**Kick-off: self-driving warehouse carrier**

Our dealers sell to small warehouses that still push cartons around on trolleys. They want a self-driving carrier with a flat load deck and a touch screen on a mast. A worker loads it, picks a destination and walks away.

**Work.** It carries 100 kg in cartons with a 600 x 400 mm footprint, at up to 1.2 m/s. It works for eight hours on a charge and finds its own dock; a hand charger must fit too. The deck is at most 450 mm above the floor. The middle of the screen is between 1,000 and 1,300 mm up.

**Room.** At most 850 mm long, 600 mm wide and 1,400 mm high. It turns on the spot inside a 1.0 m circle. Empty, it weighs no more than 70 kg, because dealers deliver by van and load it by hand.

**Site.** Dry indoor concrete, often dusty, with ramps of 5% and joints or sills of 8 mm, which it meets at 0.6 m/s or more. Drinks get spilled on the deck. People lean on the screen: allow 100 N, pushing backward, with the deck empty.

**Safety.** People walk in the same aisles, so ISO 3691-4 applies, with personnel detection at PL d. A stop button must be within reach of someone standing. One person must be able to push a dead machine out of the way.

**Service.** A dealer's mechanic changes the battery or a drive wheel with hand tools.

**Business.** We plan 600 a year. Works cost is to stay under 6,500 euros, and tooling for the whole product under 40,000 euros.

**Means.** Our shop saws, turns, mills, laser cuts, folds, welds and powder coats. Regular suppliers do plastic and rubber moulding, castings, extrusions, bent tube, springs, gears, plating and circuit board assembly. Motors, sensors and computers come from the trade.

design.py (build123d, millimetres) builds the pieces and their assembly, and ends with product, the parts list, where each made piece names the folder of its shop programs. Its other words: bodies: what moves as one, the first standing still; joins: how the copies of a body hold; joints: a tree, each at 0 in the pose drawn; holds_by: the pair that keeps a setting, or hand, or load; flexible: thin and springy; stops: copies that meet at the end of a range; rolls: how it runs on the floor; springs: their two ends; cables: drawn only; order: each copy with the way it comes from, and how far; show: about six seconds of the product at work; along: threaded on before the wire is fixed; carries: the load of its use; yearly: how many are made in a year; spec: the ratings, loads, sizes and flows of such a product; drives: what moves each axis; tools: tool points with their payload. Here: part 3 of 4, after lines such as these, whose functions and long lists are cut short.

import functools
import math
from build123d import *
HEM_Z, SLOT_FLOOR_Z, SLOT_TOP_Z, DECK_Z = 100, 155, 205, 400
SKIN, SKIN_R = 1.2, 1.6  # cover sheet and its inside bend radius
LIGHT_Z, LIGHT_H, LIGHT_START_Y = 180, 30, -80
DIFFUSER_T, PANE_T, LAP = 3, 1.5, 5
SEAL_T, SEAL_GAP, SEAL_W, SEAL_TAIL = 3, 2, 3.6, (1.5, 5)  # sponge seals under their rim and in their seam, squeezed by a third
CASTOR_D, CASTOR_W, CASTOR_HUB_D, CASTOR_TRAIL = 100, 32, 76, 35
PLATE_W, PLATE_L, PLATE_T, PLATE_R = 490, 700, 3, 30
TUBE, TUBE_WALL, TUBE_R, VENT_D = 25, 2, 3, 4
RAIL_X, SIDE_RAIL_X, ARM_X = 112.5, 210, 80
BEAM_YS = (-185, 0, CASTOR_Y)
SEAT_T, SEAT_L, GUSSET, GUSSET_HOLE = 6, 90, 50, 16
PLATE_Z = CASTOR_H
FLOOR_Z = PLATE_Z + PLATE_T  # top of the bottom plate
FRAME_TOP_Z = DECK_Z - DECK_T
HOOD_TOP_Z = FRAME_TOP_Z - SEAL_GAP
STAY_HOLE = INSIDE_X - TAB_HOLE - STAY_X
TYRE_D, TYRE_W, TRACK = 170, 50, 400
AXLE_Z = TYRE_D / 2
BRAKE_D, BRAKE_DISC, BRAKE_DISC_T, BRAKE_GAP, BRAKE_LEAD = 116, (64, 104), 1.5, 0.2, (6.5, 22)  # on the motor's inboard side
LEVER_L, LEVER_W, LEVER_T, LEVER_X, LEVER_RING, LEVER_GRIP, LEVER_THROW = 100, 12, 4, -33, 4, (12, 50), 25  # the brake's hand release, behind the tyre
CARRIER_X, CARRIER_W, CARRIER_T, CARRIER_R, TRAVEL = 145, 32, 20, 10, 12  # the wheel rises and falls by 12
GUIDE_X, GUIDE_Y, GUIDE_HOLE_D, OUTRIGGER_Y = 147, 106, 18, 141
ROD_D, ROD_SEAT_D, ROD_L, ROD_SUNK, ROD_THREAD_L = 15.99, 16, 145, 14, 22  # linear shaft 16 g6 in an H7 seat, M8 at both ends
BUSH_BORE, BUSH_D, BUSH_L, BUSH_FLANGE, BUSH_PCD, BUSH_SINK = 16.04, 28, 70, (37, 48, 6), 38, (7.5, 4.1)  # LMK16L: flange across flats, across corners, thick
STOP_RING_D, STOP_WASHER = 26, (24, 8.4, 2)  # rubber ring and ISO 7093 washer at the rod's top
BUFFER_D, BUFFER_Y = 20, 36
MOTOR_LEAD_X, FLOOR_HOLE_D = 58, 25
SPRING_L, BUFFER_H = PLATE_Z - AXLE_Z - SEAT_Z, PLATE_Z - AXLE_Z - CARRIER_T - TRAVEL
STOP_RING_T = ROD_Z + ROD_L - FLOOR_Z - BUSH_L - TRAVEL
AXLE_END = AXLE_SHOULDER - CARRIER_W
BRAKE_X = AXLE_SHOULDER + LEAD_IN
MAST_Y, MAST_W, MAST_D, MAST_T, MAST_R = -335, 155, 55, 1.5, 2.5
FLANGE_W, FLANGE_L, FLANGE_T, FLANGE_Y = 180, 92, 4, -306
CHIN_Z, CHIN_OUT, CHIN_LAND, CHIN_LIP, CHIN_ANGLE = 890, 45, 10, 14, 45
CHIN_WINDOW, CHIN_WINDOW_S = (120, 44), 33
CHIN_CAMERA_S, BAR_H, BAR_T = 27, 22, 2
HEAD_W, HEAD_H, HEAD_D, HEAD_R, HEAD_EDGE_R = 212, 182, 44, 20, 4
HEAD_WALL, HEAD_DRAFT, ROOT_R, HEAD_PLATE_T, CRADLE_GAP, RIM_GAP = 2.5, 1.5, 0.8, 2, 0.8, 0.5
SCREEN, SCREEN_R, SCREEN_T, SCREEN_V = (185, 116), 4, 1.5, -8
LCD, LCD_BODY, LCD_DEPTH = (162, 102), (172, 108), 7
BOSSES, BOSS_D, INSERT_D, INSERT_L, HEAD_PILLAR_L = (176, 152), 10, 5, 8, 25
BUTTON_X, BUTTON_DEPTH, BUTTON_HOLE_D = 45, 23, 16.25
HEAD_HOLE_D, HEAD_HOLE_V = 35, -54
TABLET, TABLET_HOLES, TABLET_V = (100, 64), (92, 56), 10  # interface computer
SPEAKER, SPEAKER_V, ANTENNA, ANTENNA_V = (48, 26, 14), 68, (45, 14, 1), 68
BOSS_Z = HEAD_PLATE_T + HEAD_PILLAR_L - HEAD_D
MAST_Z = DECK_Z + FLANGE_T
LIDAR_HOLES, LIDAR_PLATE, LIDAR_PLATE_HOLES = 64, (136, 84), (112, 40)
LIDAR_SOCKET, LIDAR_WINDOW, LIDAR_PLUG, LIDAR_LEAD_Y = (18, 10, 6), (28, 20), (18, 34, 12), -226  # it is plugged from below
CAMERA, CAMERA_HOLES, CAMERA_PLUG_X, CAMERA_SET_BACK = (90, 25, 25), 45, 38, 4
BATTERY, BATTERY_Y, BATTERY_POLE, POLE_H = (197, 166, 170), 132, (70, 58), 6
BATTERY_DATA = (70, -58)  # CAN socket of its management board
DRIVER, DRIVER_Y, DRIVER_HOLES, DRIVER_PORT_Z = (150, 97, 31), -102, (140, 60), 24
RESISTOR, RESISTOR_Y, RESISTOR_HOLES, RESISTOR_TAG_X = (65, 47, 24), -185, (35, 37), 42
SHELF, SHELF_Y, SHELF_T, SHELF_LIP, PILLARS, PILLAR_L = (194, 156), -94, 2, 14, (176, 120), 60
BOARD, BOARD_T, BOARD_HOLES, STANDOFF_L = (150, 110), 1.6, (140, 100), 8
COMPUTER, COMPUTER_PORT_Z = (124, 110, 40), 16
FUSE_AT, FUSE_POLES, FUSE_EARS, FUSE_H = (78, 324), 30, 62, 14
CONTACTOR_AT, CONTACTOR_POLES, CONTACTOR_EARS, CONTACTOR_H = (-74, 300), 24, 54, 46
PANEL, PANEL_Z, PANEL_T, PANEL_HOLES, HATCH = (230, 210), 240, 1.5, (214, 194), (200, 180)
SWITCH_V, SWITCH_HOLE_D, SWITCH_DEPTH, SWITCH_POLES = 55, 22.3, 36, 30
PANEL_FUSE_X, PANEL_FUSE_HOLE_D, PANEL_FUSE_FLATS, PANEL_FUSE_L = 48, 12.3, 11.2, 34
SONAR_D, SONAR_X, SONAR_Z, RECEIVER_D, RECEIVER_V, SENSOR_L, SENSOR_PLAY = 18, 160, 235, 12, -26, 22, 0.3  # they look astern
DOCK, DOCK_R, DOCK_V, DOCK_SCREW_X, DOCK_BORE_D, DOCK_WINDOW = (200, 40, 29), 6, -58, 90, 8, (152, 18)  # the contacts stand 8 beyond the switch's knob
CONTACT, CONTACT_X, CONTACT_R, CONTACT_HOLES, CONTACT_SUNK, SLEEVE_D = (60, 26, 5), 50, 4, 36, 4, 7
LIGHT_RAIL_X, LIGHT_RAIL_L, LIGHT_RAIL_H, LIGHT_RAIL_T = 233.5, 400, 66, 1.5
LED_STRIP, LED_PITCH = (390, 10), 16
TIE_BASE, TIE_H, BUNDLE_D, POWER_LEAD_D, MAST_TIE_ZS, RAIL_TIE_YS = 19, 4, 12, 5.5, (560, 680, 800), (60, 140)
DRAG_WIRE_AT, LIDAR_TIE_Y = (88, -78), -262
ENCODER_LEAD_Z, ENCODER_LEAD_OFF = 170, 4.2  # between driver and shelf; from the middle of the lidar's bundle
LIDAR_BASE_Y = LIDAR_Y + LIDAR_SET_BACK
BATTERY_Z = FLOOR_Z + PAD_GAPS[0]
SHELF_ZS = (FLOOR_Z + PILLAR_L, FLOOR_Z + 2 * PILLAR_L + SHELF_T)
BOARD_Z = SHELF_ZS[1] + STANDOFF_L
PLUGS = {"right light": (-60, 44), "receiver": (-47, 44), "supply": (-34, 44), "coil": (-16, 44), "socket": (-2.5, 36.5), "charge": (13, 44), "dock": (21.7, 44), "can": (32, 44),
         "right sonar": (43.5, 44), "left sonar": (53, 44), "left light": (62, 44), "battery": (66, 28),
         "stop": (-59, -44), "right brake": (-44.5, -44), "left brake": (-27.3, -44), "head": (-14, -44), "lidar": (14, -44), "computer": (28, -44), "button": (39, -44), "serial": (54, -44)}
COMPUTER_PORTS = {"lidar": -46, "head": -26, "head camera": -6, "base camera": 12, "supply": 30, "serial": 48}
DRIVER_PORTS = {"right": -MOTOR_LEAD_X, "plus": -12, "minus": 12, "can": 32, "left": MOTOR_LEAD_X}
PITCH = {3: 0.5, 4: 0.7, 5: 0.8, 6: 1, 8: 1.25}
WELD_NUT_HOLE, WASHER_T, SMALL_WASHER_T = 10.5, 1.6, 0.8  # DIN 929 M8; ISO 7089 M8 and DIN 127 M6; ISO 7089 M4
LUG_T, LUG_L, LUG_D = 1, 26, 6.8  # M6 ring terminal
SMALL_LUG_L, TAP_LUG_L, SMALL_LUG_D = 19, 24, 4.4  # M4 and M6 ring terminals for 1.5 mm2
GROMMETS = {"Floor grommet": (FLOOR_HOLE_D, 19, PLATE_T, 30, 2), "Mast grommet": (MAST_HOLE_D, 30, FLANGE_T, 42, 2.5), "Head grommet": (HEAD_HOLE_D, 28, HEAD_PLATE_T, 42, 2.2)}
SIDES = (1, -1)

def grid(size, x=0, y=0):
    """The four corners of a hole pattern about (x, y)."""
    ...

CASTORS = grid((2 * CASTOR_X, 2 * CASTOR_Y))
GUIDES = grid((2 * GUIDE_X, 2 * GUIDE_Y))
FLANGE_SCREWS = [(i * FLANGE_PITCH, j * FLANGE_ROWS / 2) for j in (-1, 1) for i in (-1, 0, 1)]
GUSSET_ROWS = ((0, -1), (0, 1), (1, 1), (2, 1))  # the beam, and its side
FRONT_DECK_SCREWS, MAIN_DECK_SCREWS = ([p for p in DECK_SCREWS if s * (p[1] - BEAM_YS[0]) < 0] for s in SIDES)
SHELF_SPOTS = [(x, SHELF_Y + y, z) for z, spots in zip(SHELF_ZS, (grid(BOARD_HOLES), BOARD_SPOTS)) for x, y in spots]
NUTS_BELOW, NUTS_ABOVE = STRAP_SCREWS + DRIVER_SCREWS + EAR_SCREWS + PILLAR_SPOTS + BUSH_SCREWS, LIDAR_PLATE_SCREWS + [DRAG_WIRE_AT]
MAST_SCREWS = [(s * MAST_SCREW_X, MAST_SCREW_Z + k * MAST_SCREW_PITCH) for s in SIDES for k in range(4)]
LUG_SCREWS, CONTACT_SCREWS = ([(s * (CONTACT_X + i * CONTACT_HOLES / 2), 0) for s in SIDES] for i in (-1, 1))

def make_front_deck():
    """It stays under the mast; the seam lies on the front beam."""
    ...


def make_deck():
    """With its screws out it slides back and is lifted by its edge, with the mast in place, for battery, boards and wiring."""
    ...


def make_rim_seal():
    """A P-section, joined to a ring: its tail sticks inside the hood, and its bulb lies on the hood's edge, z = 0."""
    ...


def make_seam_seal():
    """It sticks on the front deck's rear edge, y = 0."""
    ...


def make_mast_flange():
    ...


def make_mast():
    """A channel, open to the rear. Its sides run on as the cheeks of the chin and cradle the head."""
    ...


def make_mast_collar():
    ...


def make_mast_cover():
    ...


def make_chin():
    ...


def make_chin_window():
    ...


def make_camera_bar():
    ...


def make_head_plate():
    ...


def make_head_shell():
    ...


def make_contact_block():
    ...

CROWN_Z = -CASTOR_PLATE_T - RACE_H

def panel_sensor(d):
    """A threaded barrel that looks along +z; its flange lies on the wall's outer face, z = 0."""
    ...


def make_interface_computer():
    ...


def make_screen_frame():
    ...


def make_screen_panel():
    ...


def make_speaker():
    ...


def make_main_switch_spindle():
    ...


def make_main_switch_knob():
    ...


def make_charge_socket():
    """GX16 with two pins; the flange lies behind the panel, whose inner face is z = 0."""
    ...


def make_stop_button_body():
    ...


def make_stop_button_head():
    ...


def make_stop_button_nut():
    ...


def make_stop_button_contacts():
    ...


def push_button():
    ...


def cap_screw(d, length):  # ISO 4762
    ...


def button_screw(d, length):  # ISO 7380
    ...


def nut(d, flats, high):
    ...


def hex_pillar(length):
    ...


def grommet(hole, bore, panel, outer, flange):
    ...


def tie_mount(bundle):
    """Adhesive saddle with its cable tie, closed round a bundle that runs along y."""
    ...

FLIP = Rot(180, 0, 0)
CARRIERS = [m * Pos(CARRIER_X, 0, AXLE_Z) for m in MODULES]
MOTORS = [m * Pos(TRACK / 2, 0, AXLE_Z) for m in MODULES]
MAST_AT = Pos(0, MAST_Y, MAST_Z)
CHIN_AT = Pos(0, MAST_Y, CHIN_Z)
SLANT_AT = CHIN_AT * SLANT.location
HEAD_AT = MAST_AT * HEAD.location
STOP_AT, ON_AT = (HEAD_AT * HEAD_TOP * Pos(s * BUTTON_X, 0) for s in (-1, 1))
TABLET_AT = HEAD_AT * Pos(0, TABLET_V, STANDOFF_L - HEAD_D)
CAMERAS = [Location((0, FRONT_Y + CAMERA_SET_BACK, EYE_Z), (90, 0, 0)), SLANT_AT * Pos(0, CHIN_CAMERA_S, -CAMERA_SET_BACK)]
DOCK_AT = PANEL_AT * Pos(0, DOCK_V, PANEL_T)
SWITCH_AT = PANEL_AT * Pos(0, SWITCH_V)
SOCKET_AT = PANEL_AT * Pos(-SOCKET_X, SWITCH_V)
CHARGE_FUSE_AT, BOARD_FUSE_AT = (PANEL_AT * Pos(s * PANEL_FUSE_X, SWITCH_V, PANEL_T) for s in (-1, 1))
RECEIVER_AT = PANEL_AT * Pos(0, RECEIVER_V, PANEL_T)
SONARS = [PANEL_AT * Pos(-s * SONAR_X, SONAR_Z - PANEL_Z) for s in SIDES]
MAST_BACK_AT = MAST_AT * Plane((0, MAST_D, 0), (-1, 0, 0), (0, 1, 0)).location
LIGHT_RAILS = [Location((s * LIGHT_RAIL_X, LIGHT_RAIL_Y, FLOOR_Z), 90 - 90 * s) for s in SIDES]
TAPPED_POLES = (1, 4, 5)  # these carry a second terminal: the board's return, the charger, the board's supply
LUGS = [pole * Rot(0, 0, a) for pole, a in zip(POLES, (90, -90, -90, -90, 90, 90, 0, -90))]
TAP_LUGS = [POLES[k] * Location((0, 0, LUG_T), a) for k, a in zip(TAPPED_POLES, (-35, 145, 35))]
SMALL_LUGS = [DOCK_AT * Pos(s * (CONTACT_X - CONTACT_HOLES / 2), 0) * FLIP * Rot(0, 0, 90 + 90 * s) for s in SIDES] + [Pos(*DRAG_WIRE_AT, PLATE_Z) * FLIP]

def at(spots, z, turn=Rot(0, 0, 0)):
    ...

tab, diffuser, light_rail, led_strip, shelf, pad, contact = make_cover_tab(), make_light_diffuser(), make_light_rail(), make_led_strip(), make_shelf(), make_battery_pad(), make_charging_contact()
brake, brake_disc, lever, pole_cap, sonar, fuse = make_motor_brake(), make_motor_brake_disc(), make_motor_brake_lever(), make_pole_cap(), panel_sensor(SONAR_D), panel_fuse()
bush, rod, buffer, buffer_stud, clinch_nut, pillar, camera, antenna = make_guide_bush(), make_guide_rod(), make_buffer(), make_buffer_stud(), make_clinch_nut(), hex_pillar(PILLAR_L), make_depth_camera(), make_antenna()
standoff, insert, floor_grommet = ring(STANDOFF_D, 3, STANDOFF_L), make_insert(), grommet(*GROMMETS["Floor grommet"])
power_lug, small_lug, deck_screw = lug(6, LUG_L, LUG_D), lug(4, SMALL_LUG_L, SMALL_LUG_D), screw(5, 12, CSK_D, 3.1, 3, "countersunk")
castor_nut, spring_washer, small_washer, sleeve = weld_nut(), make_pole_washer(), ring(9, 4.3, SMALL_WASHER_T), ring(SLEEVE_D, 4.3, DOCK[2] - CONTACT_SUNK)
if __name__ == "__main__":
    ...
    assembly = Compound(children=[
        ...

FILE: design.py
        SWITCH_AT * Pos(0, 0, PANEL_T) * nut(22, 27, 4),  # Main switch nut-1
        SWITCH_AT * make_main_switch_spindle(),  # Main switch spindle-1
        SWITCH_AT * make_main_switch_knob(),  # Main switch knob-1
        SWITCH_AT * Pos(0, 0, 22.1) * button_screw(3, 10),  # Knob screw-1
        SOCKET_AT * make_charge_socket(),  # Charge socket-1
        SOCKET_AT * Pos(0, 0, PANEL_T) * nut(16, 18, 2),  # Charge socket nut-1
        BOARD_FUSE_AT * fuse,  # Board fuse-1
        BOARD_FUSE_AT * Pos(0, 0, -PANEL_T) * FLIP * nut(12, 14, 4),  # Board fuse nut-1
        CHARGE_FUSE_AT * fuse,  # Charge fuse-1
        CHARGE_FUSE_AT * Pos(0, 0, -PANEL_T) * FLIP * nut(12, 14, 4),  # Charge fuse nut-1
        RECEIVER_AT * panel_sensor(RECEIVER_D),  # Dock receiver-1
        RECEIVER_AT * Pos(0, 0, -PANEL_T) * FLIP * nut(RECEIVER_D, 17, 4),  # Dock receiver nut-1
        DOCK_AT * make_contact_block(),  # Contact block-1
        *[DOCK_AT * Pos(s * CONTACT_X, 0, DOCK[2] - CONTACT_SUNK) * contact for s in SIDES],  # Charging contact
        *[DOCK_AT * place * sleeve for place in at(LUG_SCREWS, 0)],  # Contact sleeve
        *[DOCK_AT * place * small_washer for place in at(CONTACT_SCREWS, 0, FLIP)],  # Contact washer
        *[DOCK_AT * place * button_screw(4, 30) for place in at(LUG_SCREWS, -LUG_T, FLIP) + at(CONTACT_SCREWS, -SMALL_WASHER_T, FLIP)],  # Contact screw
        *[DOCK_AT * Pos(s * DOCK_SCREW_X, 0, -PANEL_T) * FLIP * clinch_nut for s in SIDES],  # Block nut
        *[DOCK_AT * Pos(s * DOCK_SCREW_X, 0, DOCK[2] - CONTACT_SUNK) * button_screw(4, 30) for s in SIDES],  # Block screw
        Pos(0, 0, HOOD_TOP_Z) * make_rim_seal(),  # Rim seal-1
        Pos(0, BEAM_YS[0] - SEAL_GAP / 2, DECK_Z) * make_seam_seal(),  # Seam seal-1
        Pos(0, 0, FRAME_TOP_Z) * make_front_deck(),  # Front deck-1
        Pos(0, 0, FRAME_TOP_Z) * make_deck(),  # Deck-1
        *[place * deck_screw for place in at(FRONT_DECK_SCREWS + MAIN_DECK_SCREWS, DECK_Z)],  # Deck screw
        Pos(0, FLANGE_Y, DECK_Z) * make_mast_flange(),  # Mast flange-1
        Pos(0, FLANGE_Y, MAST_Z) * grommet(*GROMMETS["Mast grommet"]),  # Mast grommet-1
        *[Location((0, MAST_Y + MAST_T, z), (-90, 0, 0)) * tie_mount(BUNDLE_D) for z in MAST_TIE_ZS],  # Mast tie
        *[Pos(-RAIL_X, y, FLOOR_Z + TUBE) * tie_mount(POWER_LEAD_D) for y in RAIL_TIE_YS],  # Rail tie
        Pos(0, LIDAR_TIE_Y, PLATE_Z) * FLIP * tie_mount(BUNDLE_D),  # Lidar tie-1
        *[Pos(x, FLANGE_Y + y, MAST_Z) * cap_screw(6, 16) for x, y in FLANGE_SCREWS],  # Flange screw
        MAST_AT * make_mast(),  # Mast-1
        MAST_AT * make_mast_collar(),  # Mast collar-1
        *[MAST_BACK_AT * place * clinch_nut for place in at(MAST_SCREWS, -MAST_T, FLIP)],  # Mast nut
        MAST_BACK_AT * make_mast_cover(),  # Mast cover-1
        *[MAST_BACK_AT * place * button_screw(4, 6) for place in at(MAST_SCREWS, SKIN)],  # Mast cover screw
        CHIN_AT * make_chin(),  # Chin-1
        SLANT_AT * Pos(0, CHIN_WINDOW_S, -MAST_T - PANE_T) * make_chin_window(),  # Chin window-1
        CAMERAS[1] * Pos(0, 0, -CAMERA[2] - BAR_T) * make_camera_bar(),  # Camera bar-1
        HEAD_AT * Pos(0, 0, -HEAD_D) * make_head_plate(),  # Head plate-1
        HEAD_AT * Pos(0, HEAD_HOLE_V, HEAD_PLATE_T - HEAD_D) * grommet(*GROMMETS["Head grommet"]),  # Head grommet-1
        *[HEAD_AT * place * standoff for place in at(grid(TABLET_HOLES, 0, TABLET_V), -HEAD_D)],  # Head standoff
        TABLET_AT * make_interface_computer(),  # Interface computer-1
        *[TABLET_AT * place * button_screw(3, 6) for place in at(grid(TABLET_HOLES), BOARD_T)],  # Interface screw
        HEAD_AT * Pos(0, SPEAKER_V, HEAD_PLATE_T - HEAD_D) * make_speaker(),  # Speaker-1
        HEAD_AT * make_head_shell(),  # Head shell-1
        *[HEAD_AT * place * insert for place in at(grid(BOSSES), BOSS_Z, FLIP)],  # Head insert
        *[HEAD_AT * place * hex_pillar(HEAD_PILLAR_L) for place in at(grid(BOSSES), BOSS_Z, FLIP)],  # Head pillar
        *[HEAD_AT * place * button_screw(4, 10) for place in at(grid(BOSSES), -HEAD_D, FLIP)],  # Head screw
        HEAD_AT * Pos(0, SCREEN_V) * make_screen_frame(),  # Screen frame-1
        HEAD_AT * Pos(0, SCREEN_V) * make_screen_panel(),  # Screen panel-1
        *[HEAD_AT * Pos(s * BUTTON_X, ANTENNA_V, -HEAD_WALL) * antenna for s in SIDES],  # Antenna
        STOP_AT * make_stop_button_body(),  # Stop button body-1
        STOP_AT * make_stop_button_head(),  # Stop button head-1
        STOP_AT * Pos(0, 0, 2 - HEAD_WALL) * make_stop_button_nut(),  # Stop button nut-1
        STOP_AT * make_stop_button_contacts(),  # Stop button contacts-1
        ON_AT * push_button(),  # On button-1
        ON_AT * Pos(0, 0, -HEAD_WALL) * FLIP * nut(16, 18, 3),  # On button nut-1
    ])


# ================================================================ product
def copies(name, *numbers):
    return [f"{name}-{n}" for n in numbers]


def each(name, count):
    return copies(name, *range(1, count + 1))


def one(*names):
    return [f"{name}-1" for name in names]


def spot(place, x=0, y=0, z=0):
    return [round(v, 2) for v in (place * Pos(x, y, z)).position]


def way(place, x=0, y=0, z=1):
    return [round(v, 5) for v in (place * Pos(x, y, z)).position - place.position]


def made(name, material, finish, **more):
    return {name: {"folder": name.lower().replace(" ", "_"), "material": material, "finish": finish, **more}}


def unit(bought, parts):
    """The parts of one bought unit: name, material, finish, grams and threads."""
    return {name: {"bought": bought, "material": material, "finish": finish, "grams": grams, **({"threads": threads} if threads else {})} for name, material, finish, grams, *threads in parts}


def thread(d, start, end, male=False, pitch=None):
    return {"male": male, "d": d, "pitch": pitch or PITCH[d], "from": list(start), "to": list(end)}


def tapped(d, spots, z0, z1):
    return [thread(d, (x, y, z0), (x, y, z1)) for x, y in spots]


def pair(apart):
    return [(s * apart / 2, 0) for s in SIDES]


def lead(d, colour, *corners, ends_on="frame", moving=0):
    """A cable along straight runs, each corner rounded to over three diameters. Its last points may lie on another body."""
    corners = [Vector(*c) for c in corners]
    ways = [(b - a).normalized() for a, b in zip(corners, corners[1:])]
    radius, through = 3.25 * d, [(corners[0], ways[0])]
    for corner, a, b in zip(corners[1:], ways, ways[1:]):
        half = math.radians(a.get_angle(b)) / 2
        through += [(corner - a * radius * math.tan(half), a), (corner + (b - a).normalized() * radius * (1 / math.cos(half) - 1), (a + b).normalized()), (corner + b * radius * math.tan(half), b)]
    through.append((corners[-1], ways[-1]))
    through = [p for k, p in enumerate(through) if k in (0, len(through) - 1) or min((p[0] - through[k - 1][0]).length, (p[0] - corners[-1]).length) > 1]
    return {"d": d, "finish": f"{colour} plastic", "through": [[ends_on if k >= len(through) - moving else "frame", [round(v, 2) for v in p], [round(v, 4) for v in w]] for k, (p, w) in enumerate(through)]}


def from_lug(place, out=20, length=LUG_L):
    """A wire's first two corners: the barrel of its terminal, and a point straight out of it."""
    barrel = LUG_D if length == LUG_L else SMALL_LUG_D
    return [spot(place, length + run, 0, barrel / 2 + 0.1) for run in (0, out)]


def from_plug(name, z):
    x, y = PLUGS[name]
    return [(x, SHELF_Y + y, BOARD_Z + BOARD_T), (x, SHELF_Y + y, z)]


def from_computer(name, out):
    x, y, z = COMPUTER_PORTS[name], SHELF_Y - COMPUTER[1] / 2 + 1, SHELF_ZS[0] + STANDOFF_L + COMPUTER_PORT_Z
    return [(x, y, z), (x, y - out, z)]


def from_driver(name, to_y):
    x, z = DRIVER_PORTS[name], FLOOR_Z + DRIVER_PORT_Z
    return [(x, DRIVER_Y + DRIVER[1] / 2 + 10, z), (x, to_y, z)]


def to_lidar(x, inward=0):
    """Down through the grommet, and forward under the bottom plate, through a tie, to the lidar's plug. inward: toward the inside of the bundle's bend."""
    z = LIDAR_LEAD_Z + inward
    return [(x, LIDAR_LEAD_Y - inward, z - 6), (x, LIDAR_TIE_Y + TIE_BASE / 2, z), (x, LIDAR_BASE_Y - LIDAR_SOCKET[1] / 2 + LIDAR_PLUG[1], z)]


def encoder_branch(name, inward):
    """From the top of a motor's plug, over the driver, to the lidar: the encoder's supply, its return and both tracks."""
    x, y = DRIVER_PORTS[name], DRIVER_Y + DRIVER[1] / 2 + 5
    down = to_lidar(0.5, inward)
    return [(x, y, FLOOR_Z + DRIVER_PORT_Z + 6), (x, y, ENCODER_LEAD_Z), (*down[0][:2], ENCODER_LEAD_Z), *down]


def tied(dx, dy):
    """A lead's place in the bundle that is tied to the mast's front wall."""
    return [(dx, MAST_Y + MAST_T + TIE_H + BUNDLE_D / 2 + dy, z) for z in (MAST_TIE_ZS[0] - 30, MAST_TIE_ZS[-1] + 20)]


def up_the_mast(x, low_z, depth, in_bundle):
    """From under the mast's seat, up the mast and through the grommet to a depth behind the head's face."""
    hole, out = Vector(spot(HEAD_AT, x, HEAD_HOLE_V, -HEAD_D)), Vector(way(HEAD_AT))
    return [(x, RISER_Y, low_z), (x, RISER_Y, MAST_Z + 40), *tied(*in_bundle), (x, RISER_Y, CHIN_Z), tuple(hole + out * (RISER_Y - hole.Y) / out.Y), spot(HEAD_AT, x, HEAD_HOLE_V, -depth)]


def back(corners):
    return corners[::-1]


def put(names, side=(0, 0, 1), travel=40):
    return {"put": [names] if isinstance(names, str) else names, "from": list(side), "travel": travel}


WHITE, BLACK, DARK, ANODISED = "#f2f2f0 paint", "black paint", "black plastic", "#1b1b1d anodised"
DC01, S235, SPRING_STEEL, AL6061, AL5052 = "steel DC01", "mild steel S235", "spring steel", "aluminium 6061-T6", "aluminium 5052-H32"
RISER_Y, LIDAR_LEAD_Z = -299, PLATE_Z - PLATE_T - 1 - LIDAR_PLUG[2] / 2
BELOW, AHEAD, BEHIND = (0, 0, -1), (0, -1, 0), (0, 1, 0)
FACING, HEAD_BACK, HEAD_UP, HEAD_DOWN, CHIN_IN = way(HEAD_AT), way(HEAD_AT, z=-1), way(STOP_AT), way(STOP_AT, z=-1), way(SLANT_AT, z=-1)
NAMES = {1: "left", 2: "right"}
CASTOR_NAMES = ["rear left", "front left", "rear right", "front right"]
PANEL_UNITS = ("Board fuse", "Charge fuse", "Dock receiver")


def motor_fixed(k):
    return [f"Motor {n}-{k}" for n in ("axle", "stator", "winding", "sensor board", "brake")] + copies("Motor bearing inner ring", 2 * k - 1, 2 * k)


def motor_turning(k):
    return [f"Motor {n}-{k}" for n in ("rim", "cover", "magnet ring", "encoder ring", "brake disc")] + [f"Tyre-{k}"] + copies("Motor bearing outer ring", 2 * k - 1, 2 * k)


def two(name, k):
    return copies(name, 2 * k - 1, 2 * k)


def four(name, k):
    return copies(name, *range(4 * k - 3, 4 * k + 1))


def on_shelf(name, k):
    return [f"{name}-{n}" for n, p in enumerate(SHELF_SPOTS, 1) if p[2] == SHELF_ZS[k - 1]]


def castor(k):
    return [f"Castor {n}-{k}" for n in ("plate", "fork", "axle", "hub", "tread")]


def drive_module(k):
    """Guides, carrier and wheel of one side. The bushes' screws are tightened last, with the rods in them. Four screws from below and two plugs free the wheel."""
    n, inward = NAMES[k], way(CARRIERS[k - 1], -1, 0, 0)
    return [
        put(two("Guide bush", k), travel=280), put(four("Bush screw", 2 * k - 1) + four("Bush screw", 2 * k), travel=90),
        {"group": f"{n} carrier", "steps": [{"put": [f"Wheel carrier-{k}"]}, put(two("Guide rod", k)), put(two("Rod screw", k), BELOW), put(two("Wheel spring", k), travel=150),
                                            *[put([f"Buffer stud-{b}", f"Buffer-{b}"]) for b in (2 * k - 1, 2 * k)]]},
        put(f"@{n} carrier", BELOW, 180), *[put(two(name, k)) for name in ("Stop ring", "Stop washer", "Stop screw")], put(motor_fixed(k) + motor_turning(k) + [f"Motor brake lever-{k}"], BELOW, 180),
        {"group": f"{n} cap", "steps": [{"put": [f"Axle cap-{k}"]}, put(f"Cable tray-{k}", inward), put(two("Tray screw", k), inward, 90)]}, put(f"@{n} cap", BELOW), put(four("Cap screw", k), BELOW, 70)]


def terminals(poles, side=(0, 0, 1)):
    """Sleeved rings, washers, screws and caps of these power terminals, counted from 1."""
    lugs = [("Power lug", k) for k in poles] + [("Tap lug", n) for n, k in enumerate(TAPPED_POLES, 1) if k + 1 in poles]
    return [put(names, side, 25) for names in (*([f"{name}-{k}", f"{name} sleeve-{k}"] for name, k in lugs), *(copies(f"Pole {n}", *poles) for n in ("washer", "screw", "cap")))]


product = {
    "name": "Warehouse AMR with tablet mast",
    "yearly": 600,
    "pieces": {
        **made("Bottom plate", S235, BLACK),
        **{k: v for n in ("Bolster", "Outrigger", "Rail", "Post", "Beam", "Side rail", "Mast arm", "Lidar plate") for k, v in made(n, S235, BLACK).items()},
        **made("Mast seat", S235, BLACK, threads=tapped(6, FLANGE_SCREWS, 0, SEAT_T)),
        **made("Gusset", S235, BLACK, threads=tapped(5, [(GUSSET_HOLE, GUSSET_HOLE)], 0, SEAT_T)),
        **made("Hood stay", S235, BLACK, threads=tapped(4, [(STAY_HOLE, 0)], 0, SEAT_T)), **made("Wheel arch", DC01, BLACK), **made("Bumper bead", S235, WHITE),
        **{k: v for n in ("Bumper", "Slot floor", "Slot wall", "Slot ceiling", "Camera bracket", "Hood front", "Hood rear", "Cover tab", "Service panel", "Light rail",
                          "Mast", "Mast cover", "Chin", "Camera bar", "Head plate") for k, v in made(n, DC01, WHITE).items()},
        **made("Mast flange", S235, WHITE), **made("Mast collar", S235, WHITE), **made("Front deck", AL5052, WHITE), **made("Deck", AL5052, WHITE),
        **made("Cable tray", DC01, BLACK), **made("Battery strap", S235, BLACK), **made("Shelf", AL5052, "aluminium"),
        **{k: v for n in ("Wheel carrier", "Axle cap") for k, v in made(n, AL6061, ANODISED).items()}, **made("Wheel spring", SPRING_STEEL, "blackened steel"),
        **made("Head shell", "ABS", "#f2f2f0 plastic"), **made("Light diffuser", "acrylic", "#d6e8ff plastic"),
        **made("Base window", "acrylic", DARK), **made("Chin window", "acrylic", DARK),  # black, clear to infrared
        **made("Battery pad", "foam", "black foam"), **made("Power board", "FR4", "green"),
        **made("Contact block", "acetal (POM)", DARK), **made("Charging contact", "copper", "nickel", threads=tapped(4, pair(CONTACT_HOLES), 0, CONTACT[2])),
        **unit("hub servo motor 6.5 inch, 24 V 200 W, 7 N m rated, 15 N m peak, Hall sensors, 4096 count HTL encoder, spring-applied brake 10 N m 24 V 16 W with latching hand release and release switch, tyre 170 x 50", [
            ("Motor axle", "steel", "steel", 165), ("Motor stator", "steel", "steel", 930), ("Motor winding", "copper", "copper", 400), ("Motor sensor board", "FR4", "green plastic", 12),
            ("Motor encoder ring", "ferrite", "dark grey plastic", 12), ("Motor magnet ring", "steel", "nickel", 510), ("Motor rim", "aluminium", BLACK, 460), ("Motor cover", "aluminium", BLACK, 150),
            ("Tyre", "rubber", "black rubber", 460), ("Motor bearing inner ring", "steel", "steel", 17), ("Motor bearing outer ring", "steel", "steel", 22),
            ("Motor brake", "steel", BLACK, 850), ("Motor brake lever", "steel", BLACK, 100), ("Motor brake disc", "phenolic friction lining", "dark grey plastic", 16)]),
        **unit("swivel castor, top plate 100 x 85, 100 x 32 polyurethane, 125 high, 150 kg", [
            ("Castor plate", "zinc steel", "zinc steel", 290), ("Castor fork", "steel", BLACK, 240), ("Castor axle", "zinc steel", "zinc steel", 55),
            ("Castor hub", "pa6", "#9aa0a8 plastic", 95), ("Castor tread", "polyurethane", "#38383b rubber", 115)]),
        **unit("linear ball bush LMK16LUU, 16 x 28 x 70, long, square flange, sealed, 1230 N", [("Guide bush", "bearing steel", "ground steel", 190)]),
        **unit(f"hardened linear shaft 16 g6 x {ROD_L}, chrome plated, both ends tapped M8", [
            ("Guide rod", "hardened shaft steel", "chrome", 212, thread(8, (0, 0, 0), (0, 0, ROD_THREAD_L)), thread(8, (0, 0, ROD_L), (0, 0, ROD_L - ROD_THREAD_L)))]),
        **unit(f"rubber washer 16.5 x {STOP_RING_D} x {STOP_RING_T}, NBR", [("Stop ring", "rubber NBR", "black rubber", 1.6)]),
        **unit("large washer for M8, ISO 7093, 8.4 x 24 x 2", [("Stop washer", "zinc steel", "zinc steel", 6.2)]),
        **unit(f"rubber bump stop {BUFFER_D} x {BUFFER_H} with an M6 x 15 stud", [("Buffer stud", "zinc steel", "zinc steel", 6, thread(6, (0, 0, 0), (0, 0, 15), True)), ("Buffer", "rubber", "black rubber", 3)]),
        **unit("self-adhesive EPDM sponge seal, P-section 8 x 3.6, white, 2350 long", [("Rim seal", "foam", "white foam", 17)]),
        **unit("self-adhesive EPDM sponge strip 3 x 3, white, 500 long", [("Seam seal", "foam", "white foam", 1.8)]),
        **unit("push-on insulating cap for an M6 terminal screw, rubber", [("Pole cap", "rubber", "black rubber", 1.4)]),
        **{k: v for name, long, grams in (("Pillar", PILLAR_L, 21), ("Head pillar", HEAD_PILLAR_L, 9)) for k, v in unit(f"male-female hexagon standoff M4 x {long} + 8, 7 across flats, brass", [
            (name, "brass", "brass", grams, thread(4, (0, 0, 0), (0, 0, -8), True), thread(4, (0, 0, long), (0, 0, long - 10)))]).items()},
        **{name: {"bought": f"rubber grommet for a {hole} mm hole, {hole} x {bore}, {panel} mm panel", "material": "rubber", "finish": "black rubber", "grams": grams, "flexible": True}
           for (name, (hole, bore, panel, *_)), grams in zip(GROMMETS.items(), (3, 6, 5.3))},
        **{name: {"bought": "cable tie 3.6 wide on an adhesive saddle 19 x 19", "material": "pa66", "finish": DARK, "grams": 1.5} for name in ("Mast tie", "Rail tie", "Lidar tie")},
        **unit("hexagon weld nut DIN 929 M8", [("Castor nut", "steel", BLACK, 5.3, thread(8, (0, 0, -0.9), (0, 0, 6.5)))]),
        **unit("spring lock washer M6, DIN 127 B, 6.1 x 11.8 x 1.6", [("Pole washer", "zinc steel", "zinc steel", 0.86)]),
        **unit("round brass spacer M4 x 25, plain, outside 7", [("Contact sleeve", "brass", "nickel", 5)]),
        **{k: v for name, amps in (("Board fuse", 10), ("Charge fuse", 8)) for k, v in unit(f"panel fuse holder M12 x 1 with a 5 x 20 fuse, {amps} A 32 V", [
            (name, "pa6", DARK, 8, thread(12, (0, 0, 0), (0, 0, -11), True, 1)), (f"{name} nut", "pa6", DARK, 0.6, thread(12, (0, 0, 0), (0, 0, 4), pitch=1))]).items()},
        **unit("tubular cable lug M6, 6 mm2, 48 A, with heat-shrink sleeve", [("Power lug", "copper, tinned", "tin", 2), ("Power lug sleeve", "polyolefin", DARK, 0.4)]),
        **unit("tubular cable lug M6, 1.5 mm2, with heat-shrink sleeve", [("Tap lug", "copper, tinned", "tin", 1.2), ("Tap lug sleeve", "polyolefin", DARK, 0.2)]),
        **unit("tubular cable lug M4, 1.5 mm2", [("Small lug", "copper, tinned", "tin", 1)]),
        **unit("LiFePO4 battery 25.6 V 30 Ah with 50 A BMS protection, thermistor, coulomb counter and CAN port, M6 terminals", [
            ("Battery", "abs", "#27477a plastic", 7400, *tapped(6, [(s * BATTERY_POLE[0], BATTERY_POLE[1]) for s in SIDES], BATTERY[2] + POLE_H, BATTERY[2] + POLE_H - 12))]),
        **unit("two-channel hub servo driver 24 V, 15 A rated and 30 A peak a channel, HTL encoder inputs, brake chopper set to 29.5 V, CAN", [("Motor driver", "aluminium", ANODISED, 450)]),
        **unit("aluminium-clad resistor 3.3 ohm 100 W", [("Brake resistor", "aluminium", "#c9a23c anodised", 115)]),
        **unit("fanless navigation computer 12 V 15 W, two Ethernet, USB 3, serial", [("Navigation computer", "aluminium", "aluminium", 750)]),
        **unit("Android single-board computer 12 V 6 W with Wi-Fi, Ethernet and amplifier", [("Interface computer", "FR4", "green plastic", 70)]),
        **unit("open-frame touch display, picture 162 x 102, 5 V 2 W", [("Screen frame", "glass", "black glass", 110), ("Screen panel", "glass", "#4ea3f5 plastic", 90)]),
        **unit("safety laser scanner, IEC 61496 type 3, PL d, 270 deg, protective field 3 m, response 70 ms, two OSSD outputs 250 mA, two HTL encoder inputs, lidar data to 25 m by Ethernet, 24 V 4 W", [
            ("Lidar base", "aluminium", "dark grey paint", 380, *tapped(3, grid((LIDAR_HOLES, LIDAR_HOLES)), 0, 8)), ("Lidar hood", "pc", "#0c0e18 plastic", 100), ("Lidar plug", "pa6", DARK, 12)]),

        **{k: v for name, bought, d, grams in (("Sonar", "ultrasonic range sensor M18 x 1, 3.3 V 0.05 W, 30 to 2500 mm, 60 deg beam", SONAR_D, 12),
                                               ("Dock receiver", "infrared receiver for the dock's beacons M12 x 1, 3.3 V 0.01 W", RECEIVER_D, 5)) for k, v in unit(bought, [
            (name, "pbt", DARK, grams, thread(d, (0, 0, 0), (0, 0, 6 - SENSOR_L), True, 1)), (f"{name} nut", "pa6", DARK, 1, thread(d, (0, 0, 0), (0, 0, 4), pitch=1))]).items()},
        **unit("depth camera 90 x 25 x 25, USB 5 V 2 W", [("Depth camera", "aluminium", "aluminium", 75, *tapped(3, pair(CAMERA_HOLES), -CAMERA[2], 6 - CAMERA[2]))]),
        **unit("box loudspeaker 48 x 26, 8 ohm 2 W, adhesive gasket", [("Speaker", "abs", DARK, 18)]),
        **unit("adhesive Wi-Fi antenna 45 x 14", [("Antenna", "polyimide", DARK, 1)]),
        **unit("adhesive LED strip, blue, 24 V 3 W, 390 x 10", [("LED strip", "polyimide", "#4ea3f5 plastic", 9)]),
        **unit("MIDI fuse holder, M6, with clip-on lid", [("Fuse holder", "pa6", DARK, 35, *tapped(6, pair(FUSE_POLES), FUSE_H, FUSE_H - 12)), ("Fuse lid", "pa6", DARK, 6)]),
        **unit("MIDI fuse 40 A 32 V", [("Main fuse", "copper, tinned", "tin", 5)]),
        **unit("DC contactor 100 A, coil 24 V 4 W, auxiliary contact, M6 terminals", [("Contactor", "pa6", DARK, 190, *tapped(6, pair(CONTACTOR_POLES), CONTACTOR_H, CONTACTOR_H - 12))]),
        **unit("battery master switch 100 A 48 V, 22 mm panel hole, quarter turn with detent", [
            ("Main switch body", "pa6", DARK, 110, thread(22, (0, 0, 0), (0, 0, 8), True, 1), *tapped(6, pair(SWITCH_POLES), -SWITCH_DEPTH, 12 - SWITCH_DEPTH)),
            ("Main switch nut", "brass", "nickel", 8, thread(22, (0, 0, 0), (0, 0, 4), pitch=1)), ("Main switch spindle", "brass", "brass", 18, thread(3, (0, 0, 17.1), (0, 0, 9.1))), ("Main switch knob", "pa6", "red plastic", 10)]),
        **unit("charging socket GX16, 2 pins, 7 A", [
            ("Charge socket", "zinc alloy, nickel plated", "nickel", 12, thread(16, (0, 0, 0), (0, 0, 11.5), True, 1)), ("Charge socket nut", "brass", "nickel", 1.4, thread(16, (0, 0, 0), (0, 0, 2), pitch=1))]),
        **unit("emergency stop button 16 mm, 30 mm head, twist release, 2 NC", [
            ("Stop button body", "pa6", DARK, 5, thread(16, (0, 0, -9.5), (0, 0, -0.5), True, 1)), ("Stop button head", "pa6", "red plastic", 6),
            ("Stop button nut", "pa6", "grey plastic", 1.5, thread(16, (0, 0, -5.9), (0, 0, -2), pitch=1)), ("Stop button contacts", "pa6", "grey plastic", 5)]),
        **unit("stainless power button 16 mm, momentary, 24 V 2 A", [
            ("On button", "stainless steel 304", "stainless steel", 16, thread(16, (0, 0, 0), (0, 0, -15), True, 1)), ("On button nut", "brass", "nickel", 2.4, thread(16, (0, 0, 0), (0, 0, 3), pitch=1))]),
        "Flange screw": {"bought": "ISO4762 M6x16", "finish": "zinc steel"}, "Cap screw": {"bought": "ISO4762 M6x60", "finish": "zinc steel"},
        **{name: {"bought": bought} for bought, names in {
            "ISO4762 M8x16": ["Castor bolt", "Stop screw"], "ISO4762 M8x20": ["Rod screw"], "ISO7089 M8": ["Castor washer"], "ISO7089 M4": ["Contact washer", "Stay washer"],
            "ISO4762 M4x8": ["Bush screw"], "ISO4762 M6x10": ["Pole screw"], "ISO10642 M5x12": ["Deck screw"],
            "ISO7380 M4x6": ["Drag wire screw", "Panel screw", "Mast cover screw"], "ISO7380 M4x10": ["Tray screw", "Head screw"], "ISO7380 M4x30": ["Contact screw", "Block screw"],
            "ISO7380 M4x8": ["Unit screw", "Shelf screw", "Strap screw", "Light rail screw", "Lidar plate screw", "Tab screw", "Stay screw"],
            "ISO7380 M3x6": ["Board screw", "Camera screw", "Interface screw"], "ISO7380 M3x8": ["Lidar screw"], "ISO7380 M3x10": ["Knob screw"],
            "CLINCH M4": ["Plate nut", "Light rail nut", "Tab nut", "Hatch nut", "Block nut", "Mast nut"], "STANDOFF M3x8": ["Shelf standoff", "Head standoff"], "INSERT M4x8": ["Head insert"]}.items() for name in names},
    },
    "bodies": {
        "frame": one("Bottom plate"),
        **{f"{n} carrier": [*[f"{name}-{k}" for name in ("Wheel carrier", "Axle cap", "Cable tray")], *motor_fixed(k), *four("Cap screw", k),
                            *[c for name in ("Guide rod", "Rod screw", "Stop washer", "Stop screw", "Buffer stud", "Buffer", "Tray screw") for c in two(name, k)]] for k, n in NAMES.items()},
        **{f"{n} brake release": [f"Motor brake lever-{k}"] for k, n in NAMES.items()},
        **{f"{n} wheel": motor_turning(k) for k, n in NAMES.items()},
        **{f"{n} fork": [f"Castor fork-{k}", f"Castor axle-{k}"] for k, n in enumerate(CASTOR_NAMES, 1)},
        **{f"{n} castor": [f"Castor hub-{k}", f"Castor tread-{k}"] for k, n in enumerate(CASTOR_NAMES, 1)},
        "stop button": one("Stop button head"), "main switch": one("Main switch spindle", "Main switch knob", "Knob screw"),
    },
    # Every screw without a lock nut or spring washer goes in with medium thread locker; only its thread stands here as the join
    "joins": [
        # Frame: MIG fillets, in a fixture; the castor nuts are projection welded
        *[[c, "Bottom plate-1", "weld"] for c in each("Bolster", 2) + each("Rail", 2) + each("Outrigger", 4) + each("Wheel arch", 2) + each("Castor nut", 16)],
        *[[r, b, "weld"] for r in each("Rail", 2) for b in each("Bolster", 2)],
        *[[f"Post-{k}", low, "weld"] for k, low in enumerate(("Rail-1", "Rail-2", "Bolster-2", "Bolster-2"), 1)],
        *[[c, f"Rail-{k}", "weld"] for k in NAMES for c in two("Outrigger", k)],
        *[[c, f"Side rail-{k}", "weld"] for k in NAMES for c in two("Hood stay", k)],
        *[[f"Post-{k}", f"Beam-{b}", "weld"] for k, b in enumerate((1, 1, 3, 3), 1)],
        *[[r, b, "weld"] for r in each("Side rail", 2) for b in each("Beam", 3)],
        *[[a, b, "weld"] for a in each("Mast arm", 2) for b in one("Beam", "Mast seat")],
        *[[f"Gusset-{k + 1}", b, "weld"] for k in range(8) for b in (f"Side rail-{k // 4 + 1}", f"Beam-{GUSSET_ROWS[k % 4][0] + 1}")],
        # Covers and mast: TIG seams, ground flush where they show; tabs and bracket are spot welded
        *[[*one(a, b), "weld"] for a, b in (("Bumper", "Bumper bead"), ("Bumper", "Slot floor"), ("Slot floor", "Slot wall"), ("Slot wall", "Slot ceiling"), ("Slot ceiling", "Camera bracket"), ("Hood front", "Hood rear"),
                                            ("Mast", "Mast flange"), ("Mast collar", "Mast flange"), ("Mast collar", "Mast"), ("Chin", "Mast"), ("Camera bar", "Mast"), ("Head plate", "Mast"))],
        *[[f"Cover tab-{k}", f"{on}-1", "weld"] for k, on in enumerate(["Bumper"] * 4 + ["Hood rear"] * 4 + ["Hood front", "Hood rear"] * 2, 1)],
        *[[f"Tab nut-{k}", f"Cover tab-{k}", "press"] for k in range(1, 9)],
        *[[c, on, "press"] for name, count, on in (("Plate nut", len(NUTS_BELOW + NUTS_ABOVE), "Bottom plate-1"), ("Hatch nut", 4, "Hood rear-1"), ("Block nut", 2, "Service panel-1"), ("Mast nut", 8, "Mast-1"), ("Head standoff", 4, "Head plate-1"), ("Head insert", 4, "Head shell-1")) for c in each(name, count)],
        *[[c, f"Light rail-{k}", "press"] for k in NAMES for c in two("Light rail nut", k)],
        *[[c, f"Shelf-{k}", "press"] for k in (1, 2) for c in on_shelf("Shelf standoff", k)],
        # The rubber caps are stretched over the screws' heads
        *[[f"Pole cap-{k}", f"Pole screw-{k}", "press"] for k in range(1, 9)],
        *[[f"Motor axle-{k}", f"Axle cap-{k}", "clamp"] for k in NAMES],
        *[[c, "Bottom plate-1", "snap"] for c in each("Floor grommet", 3)], [*one("Head grommet", "Head plate"), "snap"], [*one("Mast grommet", "Mast flange"), "snap"],
        # Adhesive tape, whose thickness is left out
        *[[*one(a, b), "glue"] for a, b in (("Base window", "Hood front"), ("Chin window", "Chin"), ("Screen frame", "Head shell"), ("Speaker", "Head plate"), ("Battery pad", "Bottom plate"))],
        *[[*one(a, b), "glue"] for a, b in (("Rim seal", "Hood front"), ("Rim seal", "Hood rear"), ("Seam seal", "Front deck"))],
        ["Battery pad-2", "Bottom plate-1", "glue"], ["Battery pad-3", "Battery strap-1", "glue"],
        *[[c, "Mast-1", "glue"] for c in each("Mast tie", 3)], *[[c, "Rail-2", "glue"] for c in each("Rail tie", 2)], [*one("Lidar tie", "Bottom plate"), "glue"],
        *[[c, "Hood rear-1", "glue"] for c in each("Light diffuser", 2)], *[[c, "Head shell-1", "glue"] for c in each("Antenna", 2)],
        *[[f"LED strip-{k}", f"Light rail-{k}", "glue"] for k in NAMES],
    ],
    "joints": [
        *[{"name": f"{n} suspension", "type": "slide", "on": "frame", "moves": f"{n} carrier", "at": [s * GUIDE_X, 0, FLOOR_Z + BUSH_L / 2], "axis": [0, 0, 1], "range": [-TRAVEL, TRAVEL], "holds_by": "load"}
          for n, s in zip(NAMES.values(), SIDES)],
        *[{"name": f"{n} wheel", "type": "hinge", "on": f"{n} carrier", "moves": f"{n} wheel", "at": spot(MOTORS[k - 1]), "axis": [1, 0, 0]} for k, n in NAMES.items()],
        *[{"name": f"{n} brake release", "type": "hinge", "on": f"{n} carrier", "moves": f"{n} brake release", "at": spot(MOTORS[k - 1], LEVER_X), "axis": [-1, 0, 0], "range": [0, LEVER_THROW],
           "holds_by": [f"Motor brake-{k}", f"Motor brake lever-{k}"]} for k, n in NAMES.items()],
        *[{"name": f"{n} swivel", "type": "hinge", "on": "frame", "moves": f"{n} fork", "at": [x, y, PLATE_Z + CROWN_Z], "axis": [0, 0, 1]} for n, (x, y) in zip(CASTOR_NAMES, CASTORS)],
        *[{"name": f"{n} castor", "type": "hinge", "on": f"{n} fork", "moves": f"{n} castor", "at": [x, y + CASTOR_TRAIL, CASTOR_D / 2], "axis": [1, 0, 0]} for n, (x, y) in zip(CASTOR_NAMES, CASTORS)],
        {"name": "stop button", "type": "slide", "on": "frame", "moves": "stop button", "at": spot(STOP_AT, z=5), "axis": HEAD_DOWN, "range": [0, 4], "holds_by": one("Stop button body", "Stop button head")},
        {"name": "main switch", "type": "hinge", "on": "frame", "moves": "main switch", "at": spot(SWITCH_AT, z=8), "axis": [0, 1, 0], "range": [0, 90], "holds_by": one("Main switch body", "Main switch spindle")},
    ],
    "stops": [stop for k, n in NAMES.items() for stop in ({"joint": f"{n} suspension", "at": TRAVEL, "between": [f"Buffer-{2 * k}", "Bottom plate-1"]},
                                                         {"joint": f"{n} suspension", "at": -TRAVEL, "between": [f"Stop washer-{2 * k}", f"Stop ring-{2 * k}"]})],
    "springs": [{"copy": f"Wheel spring-{k + 1}", "from": ["frame", [x, y, PLATE_Z]], "to": [f"{NAMES[k // 2 + 1]} carrier", [x, y, PLATE_Z - SPRING_L]]} for k, (x, y) in enumerate(GUIDES)],
    # Direct drive: 135 rpm is 1.2 m/s. The driver does the service braking. Without power the spring brakes give 235 N, and close within 0.05 s.
    # On dry concrete (friction 0.6) they stop 162 kg from full speed in 0.55 m. On a dusty floor (0.4) the tyres give 168 N: it stops in 0.75 m, climbs 5% and holds on 10%.
    "drives": [{"joint": f"{n} wheel", "by": [f"Motor stator-{k}", f"Motor magnet ring-{k}"], "rated": 7, "peak": 15, "speed": 810, "brake": True} for k, n in NAMES.items()],
    "rolls": {"along": [0, -1, 0], "wheels": [[f"{n} wheel", f"Tyre-{k}"] for k, n in NAMES.items()] + [[f"{n} castor", f"Castor tread-{k}"] for k, n in enumerate(CASTOR_NAMES, 1)]},
    "tools": [{"on": "Deck-1", "at": [0, 45, DECK_Z], "payload_kg": 100}],
    "carries": [{"on": one("Deck"), "newtons": 1000}],
    # Rails
    #   Battery 25.6 V: battery, 40 A fuse, main switch. From the switch on to the contactor (6 mm2), and through the 10 A panel fuse to the power board (1.5 mm2).
    #   Motor 25.6 V, 16 A rated, 35 A peak: contactor to the driver (6 mm2). Each hub motor hangs on one driver channel; its lead carries phases, Hall sensors and encoder.
    #     Where the battery takes no charge, the driver's chopper holds this rail at 29.5 V, under the scanner's limit of 30 V, and burns up to 260 W in the brake resistor.
    #   12 V 3 A, from the board's converter: navigation computer, interface computer. 5 V by USB from the navigation computer: both depth cameras.
    #   3.3 V 0.2 A, on the board: microcontroller, inertial sensor, CAN to the driver and the battery, serial line to the navigation computer, on button, both rear sonars, dock receiver.
    #     The battery reports charge and current; the robot leaves for the dock at 15%, and sees there that the charging current flows.
    #   Switched 25.6 V, 0.25 A: LED strips.
    #   Scanner 25.6 V, 0.3 A, on a 1 A fuse of the board: the safety laser scanner, both wheel encoders (0.04 A each), and from the scanner's two safety outputs (OSSD) the coils of the two stop relays, all in one lead.
    #     Each wheel's encoder branches to it at the motor's plug, and by their speed it chooses its protective field, without the computers.
    #     That branch feeds the encoder from the scanner's plug, so that it counts on with the contactor open. The driver only reads its tracks; its own pin for the encoder's supply stays free.
    #     The fields are 700 wide and end 0.3, 0.65, 1.15 and 2 m before the bumper, up to 0.3, 0.6, 0.9 and 1.25 m/s; in a bend they widen into it.
    #     Both outputs go off for a person in the field, over 1.25 m/s ahead and over 0.15 m/s astern, and come back 2 s after that has ended.
    #   Safe 25.6 V, 1.6 A: both brakes (0.7 A each to lift, then pulsed to 4 W), the contactor's coil (0.16 A) and the driver's run input, in the CAN lead.
    #     It runs through two force-guided relays in series, each on its own output of the scanner and its own contact of the stop button; the microcontroller reads back both relays and the contactor.
    #     The scanner, the button, or any loss of power cuts the drives and opens the brakes' freewheel loop, so that their current dies in a 37 V clamp. The computers stay on.
    #     To push the robot, with or without power, both brake levers are latched down. Their switches, in the brake leads, then keep the microcontroller from driving.
    #   Charging 29.2 V 5 A: rear contacts and socket each have their own header, fuse and blocking diode, so that neither makes the other live.
    #     From there the 8 A panel fuse leads to the battery's side of the main switch. So it charges with the switch off, and the charger then feeds nothing else.
    #   The interface computer drives display, speaker and antennas, and talks to the navigation computer by Ethernet, as the lidar does.
    # Leads in the bay are tied to frame and shelves every 150 mm, and those to panel and head have a service loop, which is drawn for the two heavy ones; only the ties of the long runs are drawn
    "cables": [
        lead(POWER_LEAD_D, "red", *from_lug(LUGS[0], 62), *back(from_lug(LUGS[2]))),
        lead(POWER_LEAD_D, "red", *from_lug(LUGS[3]), (63, 278, 200), (63, 236, 200), (63, 236, 275), (15, 236, 275), (15, 236, 225), *back(from_lug(LUGS[4], 44))),
        lead(POWER_LEAD_D, "red", *from_lug(LUGS[5], 44), (-15, 236, 225), (-15, 236, 275), (-58, 236, 275), (-58, 236, 177.5), (-15, 255, 177.5), *back(from_lug(LUGS[6], 21))),
        lead(POWER_LEAD_D, "red", *from_lug(LUGS[7], 30), (-RAIL_X, 215, 177.5), *[(x, y, FLOOR_Z + TUBE + TIE_H + POWER_LEAD_D / 2) for x, y in ((-RAIL_X, 170), (-RAIL_X, 28), (DRIVER_PORTS["plus"], 28))], *back(from_driver("plus", -15))),
        lead(POWER_LEAD_D, "black", *from_lug(LUGS[1], 146), (12, 5, 235), *back(from_driver("minus", 5))),
        *[lead(3, "red", *from_lug(tap, 14, TAP_LUG_L), spot(place, 0, -31, -22), spot(place, 0, -5, -22)) for tap, place in zip(TAP_LUGS[1:], (CHARGE_FUSE_AT, BOARD_FUSE_AT))],
        *[lead(3, "red", spot(place, z=-PANEL_FUSE_L), spot(place, z=-60), spot(place, 0, 345 - PANEL_Z - SWITCH_V, -60), (PLUGS[name][0], 60, 345), *back(from_plug(name, 345)))
          for place, name in ((CHARGE_FUSE_AT, "charge"), (BOARD_FUSE_AT, "supply"))],
        lead(3, "black", *from_lug(TAP_LUGS[0], 32, TAP_LUG_L), *back(from_plug("supply", 312))),
        *[lead(7, "black", *from_driver(n, 0), (DRIVER_PORTS[n], 0, AXLE_Z), spot(MOTORS[k - 1], AXLE_END + 20), ends_on=f"{n} carrier", moving=2) for k, n in NAMES.items()],
        *[lead(4, "black", *from_plug(f"{n} brake", 297), (over, -95, 297), (over, -30, 297), *[(s * x, BRAKE_LEAD[0], z) for x, z in ((MOTOR_LEAD_X, 260), (MOTOR_LEAD_X, AXLE_Z + BRAKE_LEAD[1]), (TRACK / 2 + BRAKE_X, AXLE_Z + BRAKE_LEAD[1]))],
               ends_on=f"{n} carrier", moving=1) for n, s, over in zip(NAMES.values(), SIDES, (5.5, -53.5))],
        *[lead(2.5, "white", (x, DRIVER_Y - DRIVER[1] / 2 - 10, FLOOR_Z + DRIVER_PORT_Z), (x, RESISTOR_Y, FLOOR_Z + DRIVER_PORT_Z), (x, RESISTOR_Y, FLOOR_Z + RESISTOR[2] / 2 + 1.5)) for x, _ in pair(2 * RESISTOR_TAG_X)],
        lead(4, "grey", (CONTACTOR_AT[0], CONTACTOR_AT[1] - 17, FLOOR_Z + CONTACTOR_H - 10), (CONTACTOR_AT[0], 262, FLOOR_Z + CONTACTOR_H - 10), (CONTACTOR_AT[0], 262, 337), (PLUGS["coil"][0], 200, 337), *back(from_plug("coil", 337))),
        lead(3, "grey", spot(RECEIVER_AT, z=-SENSOR_L), (0, 285, PANEL_Z + RECEIVER_V), (0, 285, 321), (PLUGS["receiver"][0], 200, 321), *back(from_plug("receiver", 321))),
        *[lead(3, "grey", spot(place, z=-SENSOR_L), (s * SONAR_X, -15, SONAR_Z), (s * SONAR_X, -15, 304), (PLUGS[f"{n} sonar"][0], -15, 304), *back(from_plug(f"{n} sonar", 304))) for place, n, s in zip(SONARS, NAMES.values(), SIDES)],
        *[lead(3, colour, *from_lug(place, 10, SMALL_LUG_L), (s * 3, y, 182), (95, y, 240), (95, y, 337), *[(x - s * 1.6, *rest) for x, *rest in ((PLUGS["dock"][0], 200, 337), *back(from_plug("dock", 337)))])
          for place, s, y, colour in zip(SMALL_LUGS, (-1, 1), (326, 332), ("red", "black"))],
        lead(5, "grey", spot(SOCKET_AT, z=-12), spot(SOCKET_AT, z=-60), (40, 255, 328), (PLUGS["socket"][0], 200, 328), *back(from_plug("socket", 328))),
        lead(3.5, "violet", *[(BATTERY_DATA[0], BATTERY_Y + BATTERY_DATA[1], z) for z in (BATTERY_Z + BATTERY[2] + 1, 335)], *back(from_plug("battery", 335))),
        lead(3.5, "violet", *from_plug("can", 290), (32, -2, 290), *back(from_driver("can", -2))),
        *[lead(3, "grey", *from_plug(f"{n} light", 290), (s * (LIGHT_RAIL_X + 2), -72, 290), (s * (LIGHT_RAIL_X + 2), -72, LIGHT_Z + LED_STRIP[1] / 2)) for n, s in zip(NAMES.values(), SIDES)],
        lead(4, "black", *from_plug("computer", 290), (30, -185, 290), *back(from_computer("supply", 37))),
        lead(3.5, "grey", *from_plug("serial", 290), (COMPUTER_PORTS["serial"], -185, 290), *back(from_computer("serial", 37))),
        lead(4, "yellow", *from_plug("lidar", 300), (3.5, LIDAR_LEAD_Y, 300), *to_lidar(3.5)),
        *[lead(3, "grey", *encoder_branch(n, -s * ENCODER_LEAD_OFF)) for n, s in zip(NAMES.values(), SIDES)],
        lead(5, "blue", *from_computer("lidar", 78), (COMPUTER_PORTS["lidar"], LIDAR_LEAD_Y, 150), (-3, LIDAR_LEAD_Y, 150), *to_lidar(-3)),
        lead(4, "black", *from_computer("base camera", 50), spot(CAMERAS[0], CAMERA_PLUG_X, 0, -90), spot(CAMERAS[0], CAMERA_PLUG_X, 0, 0.5 - CAMERA[2])),
        lead(4, "black", *from_computer("head camera", 85), (4, -310, 330), (4, -310, MAST_Z + 40), *tied(1.2, -3.3), (CAMERA_PLUG_X, -309, CHIN_Z - 20), spot(CAMERAS[1], CAMERA_PLUG_X, 0, -60), spot(CAMERAS[1], CAMERA_PLUG_X, 0, 0.5 - CAMERA[2])),
        lead(5, "blue", *from_computer("head", 85), *up_the_mast(-3.5, 300, 28, (-2.3, 2.2)), spot(TABLET_AT, -3.5, -TABLET[1] / 2, 8)),
        lead(4, "black", *from_plug("head", 320), *up_the_mast(3, 320, 28, (2.6, 2.6)), spot(TABLET_AT, 3, -TABLET[1] / 2, 8)),
        lead(4, "yellow", *from_plug("stop", 345), *up_the_mast(-9.5, 345, 15, (-3.2, -2.4)), spot(HEAD_AT, -BUTTON_X, 15, -15), spot(STOP_AT, 0, 6.6, -34)),
        lead(3, "grey", *from_plug("button", 332), *up_the_mast(9.5, 332, 15, (4.3, -0.8)), spot(HEAD_AT, BUTTON_X, 15, -15), spot(ON_AT, 0, 0, -45), spot(ON_AT, 0, 0, -26)),
        lead(0.5, "white", spot(TABLET_AT, 30, 0, BOARD_T + 5), spot(HEAD_AT, 30, TABLET_V, -SCREEN_T - LCD_DEPTH)),  # flat display lead
        lead(1.5, "red", spot(TABLET_AT, 0, TABLET[1] / 2, 4), spot(HEAD_AT, 0, SPEAKER_V - SPEAKER[1] / 2, STANDOFF_L + 4 - HEAD_D)),
        *[lead(1.2, "black", spot(TABLET_AT, s * 28, TABLET[1] / 2, 4), spot(HEAD_AT, s * 28, 50, STANDOFF_L + 4 - HEAD_D), spot(HEAD_AT, s * 28, ANTENNA_V - 4, -HEAD_WALL - ANTENNA[2])) for s in SIDES],
        lead(1.5, "brown", *from_lug(SMALL_LUGS[2], 8, SMALL_LUG_L), (DRAG_WIRE_AT[0] + SMALL_LUG_L + 8, DRAG_WIRE_AT[1], 1)),  # it drains static to the floor
    ],
    # Clinch nuts go into each sheet before it is welded and coated, but stand here with their weldment, simplified. The deck comes last: six screws open the whole bay.
    # The panel goes in with its two heavy leads, whose other ends are then screwed down from above; the battery is connected after them.
    "order": [
        {"put": one("Bottom plate")}, put(each("Plate nut", len(NUTS_BELOW)), BELOW), put(each("Plate nut", len(NUTS_BELOW + NUTS_ABOVE))[len(NUTS_BELOW):] + each("Castor nut", 16)),
        put(each("Wheel arch", 2)), put(each("Bolster", 2)), put(each("Rail", 2)), put(each("Post", 4)), put(each("Outrigger", 4)), put(copies("Beam", 1, 3)), put(each("Side rail", 2)), put("Beam-2"),
        put(each("Mast arm", 2)), put(one("Mast seat") + each("Gusset", 8) + each("Hood stay", 4)),
        *[put(castor(k), BELOW) for k in range(1, 5)], put(each("Castor washer", 16), BELOW, 15), put(each("Castor bolt", 16), BELOW), put(each("Floor grommet", 3)),
        *[step for k, n in NAMES.items() for step in (
            {"group": f"{n} light", "steps": [{"put": [f"Light rail-{k}"]}, put(two("Light rail nut", k)), put(f"LED strip-{k}", way(LIGHT_RAILS[k - 1], 1, 0, 0))]}, put(f"@{n} light"))],
        put(each("Light rail screw", 4), BELOW),
        *drive_module(1), *drive_module(2), put("Small lug-3", BELOW), put("Drag wire screw-1", BELOW),
        {"put": one("Brake resistor"), "path": [[0, 0, 60], [0, -220, 0]]},
        put(one("Motor driver", "Fuse holder", "Contactor") + each("Battery pad", 2) + each("Rail tie", 2), travel=280), put(each("Unit screw", 12), travel=280),
        *[step for k, load in ((1, "Navigation computer-1"), (2, "Power board-1")) for step in (
            put(four("Pillar", k)), {"group": f"shelf {k}", "steps": [{"put": [f"Shelf-{k}"]}, put(on_shelf("Shelf standoff", k), BELOW)]}, put(f"@shelf {k}", travel=240),
            *([put(each("Shelf screw", 4))] if k == 2 else []), put(load, travel=220), put(on_shelf("Board screw", k)))],
        put("Battery-1", travel=280), {"group": "strap", "steps": [{"put": one("Battery strap")}, put("Battery pad-3", BELOW, 200)]}, put("@strap", travel=280), put(each("Strap screw", 4)),
        put("Main fuse-1"), *terminals((3, 8)),
        {"group": "skirt", "steps": [{"put": one("Bumper")}, put(copies("Cover tab", 1, 2, 3, 4), BELOW), put(copies("Tab nut", 1, 2, 3, 4)), put("Bumper bead-1", BELOW), put("Slot floor-1"), put("Slot wall-1"), put("Slot ceiling-1"),
                                     put("Camera bracket-1"), put("Depth camera-1", AHEAD), put(copies("Camera screw", 1, 2), BEHIND)]},
        put("@skirt", AHEAD, 300), put(copies("Tab screw", 1, 2, 3, 4), BELOW),
        {"group": "lidar", "steps": [{"put": one("Lidar plate")}, put(one("Lidar base", "Lidar hood")), put(each("Lidar screw", 4), BELOW)]},
        put("@lidar", BELOW, 110), put(each("Lidar plate screw", 4), BELOW), put(one("Lidar plug", "Lidar tie"), BELOW),
        {"group": "hood", "steps": [{"put": one("Hood rear")}, put("Hood front-1", AHEAD), put(copies("Cover tab", 5, 6, 7, 8), BELOW), put(copies("Cover tab", 9, 10, 11, 12)), put(copies("Tab nut", 5, 6, 7, 8)), put(each("Hatch nut", 4), AHEAD),
                                    put("Base window-1", BEHIND), *[{"put": [f"Light diffuser-{k}"], "path": [[-s * 30, -30, 0], [0, 0, 250]]} for k, s in enumerate(SIDES, 1)]]},
        put("@hood", travel=310), put(copies("Tab screw", 5, 6, 7, 8), BELOW), put(each("Stay washer", 4)), put(each("Stay screw", 4)), put(each("Sonar", 2), BEHIND), put(each("Sonar nut", 2), AHEAD),
        {"group": "panel", "steps": [{"put": one("Service panel")}, put(each("Block nut", 2) + one("Main switch body", "Main switch spindle", "Charge socket"), AHEAD),
                                     put(one("Main switch nut", "Charge socket nut", *PANEL_UNITS), BEHIND), put([f"{name} nut-1" for name in PANEL_UNITS], AHEAD),
                                     put("Main switch knob-1", BEHIND), put("Knob screw-1", BEHIND), *terminals((5, 6), AHEAD),
                                     put("Contact block-1", BEHIND), put(each("Block screw", 2) + each("Charging contact", 2), BEHIND), put(each("Contact sleeve", 2) + each("Contact washer", 2), AHEAD), put(copies("Small lug", 1, 2), AHEAD), put(each("Contact screw", 4), AHEAD)]},
        put("@panel", BEHIND, 80), put(each("Panel screw", 4), BEHIND), *terminals((4, 7)), put("Fuse lid-1", travel=25), *terminals((1, 2)),
        put("Rim seal-1"), put("Front deck-1"), put(each("Deck screw", 2)), put("Seam seal-1", BEHIND),
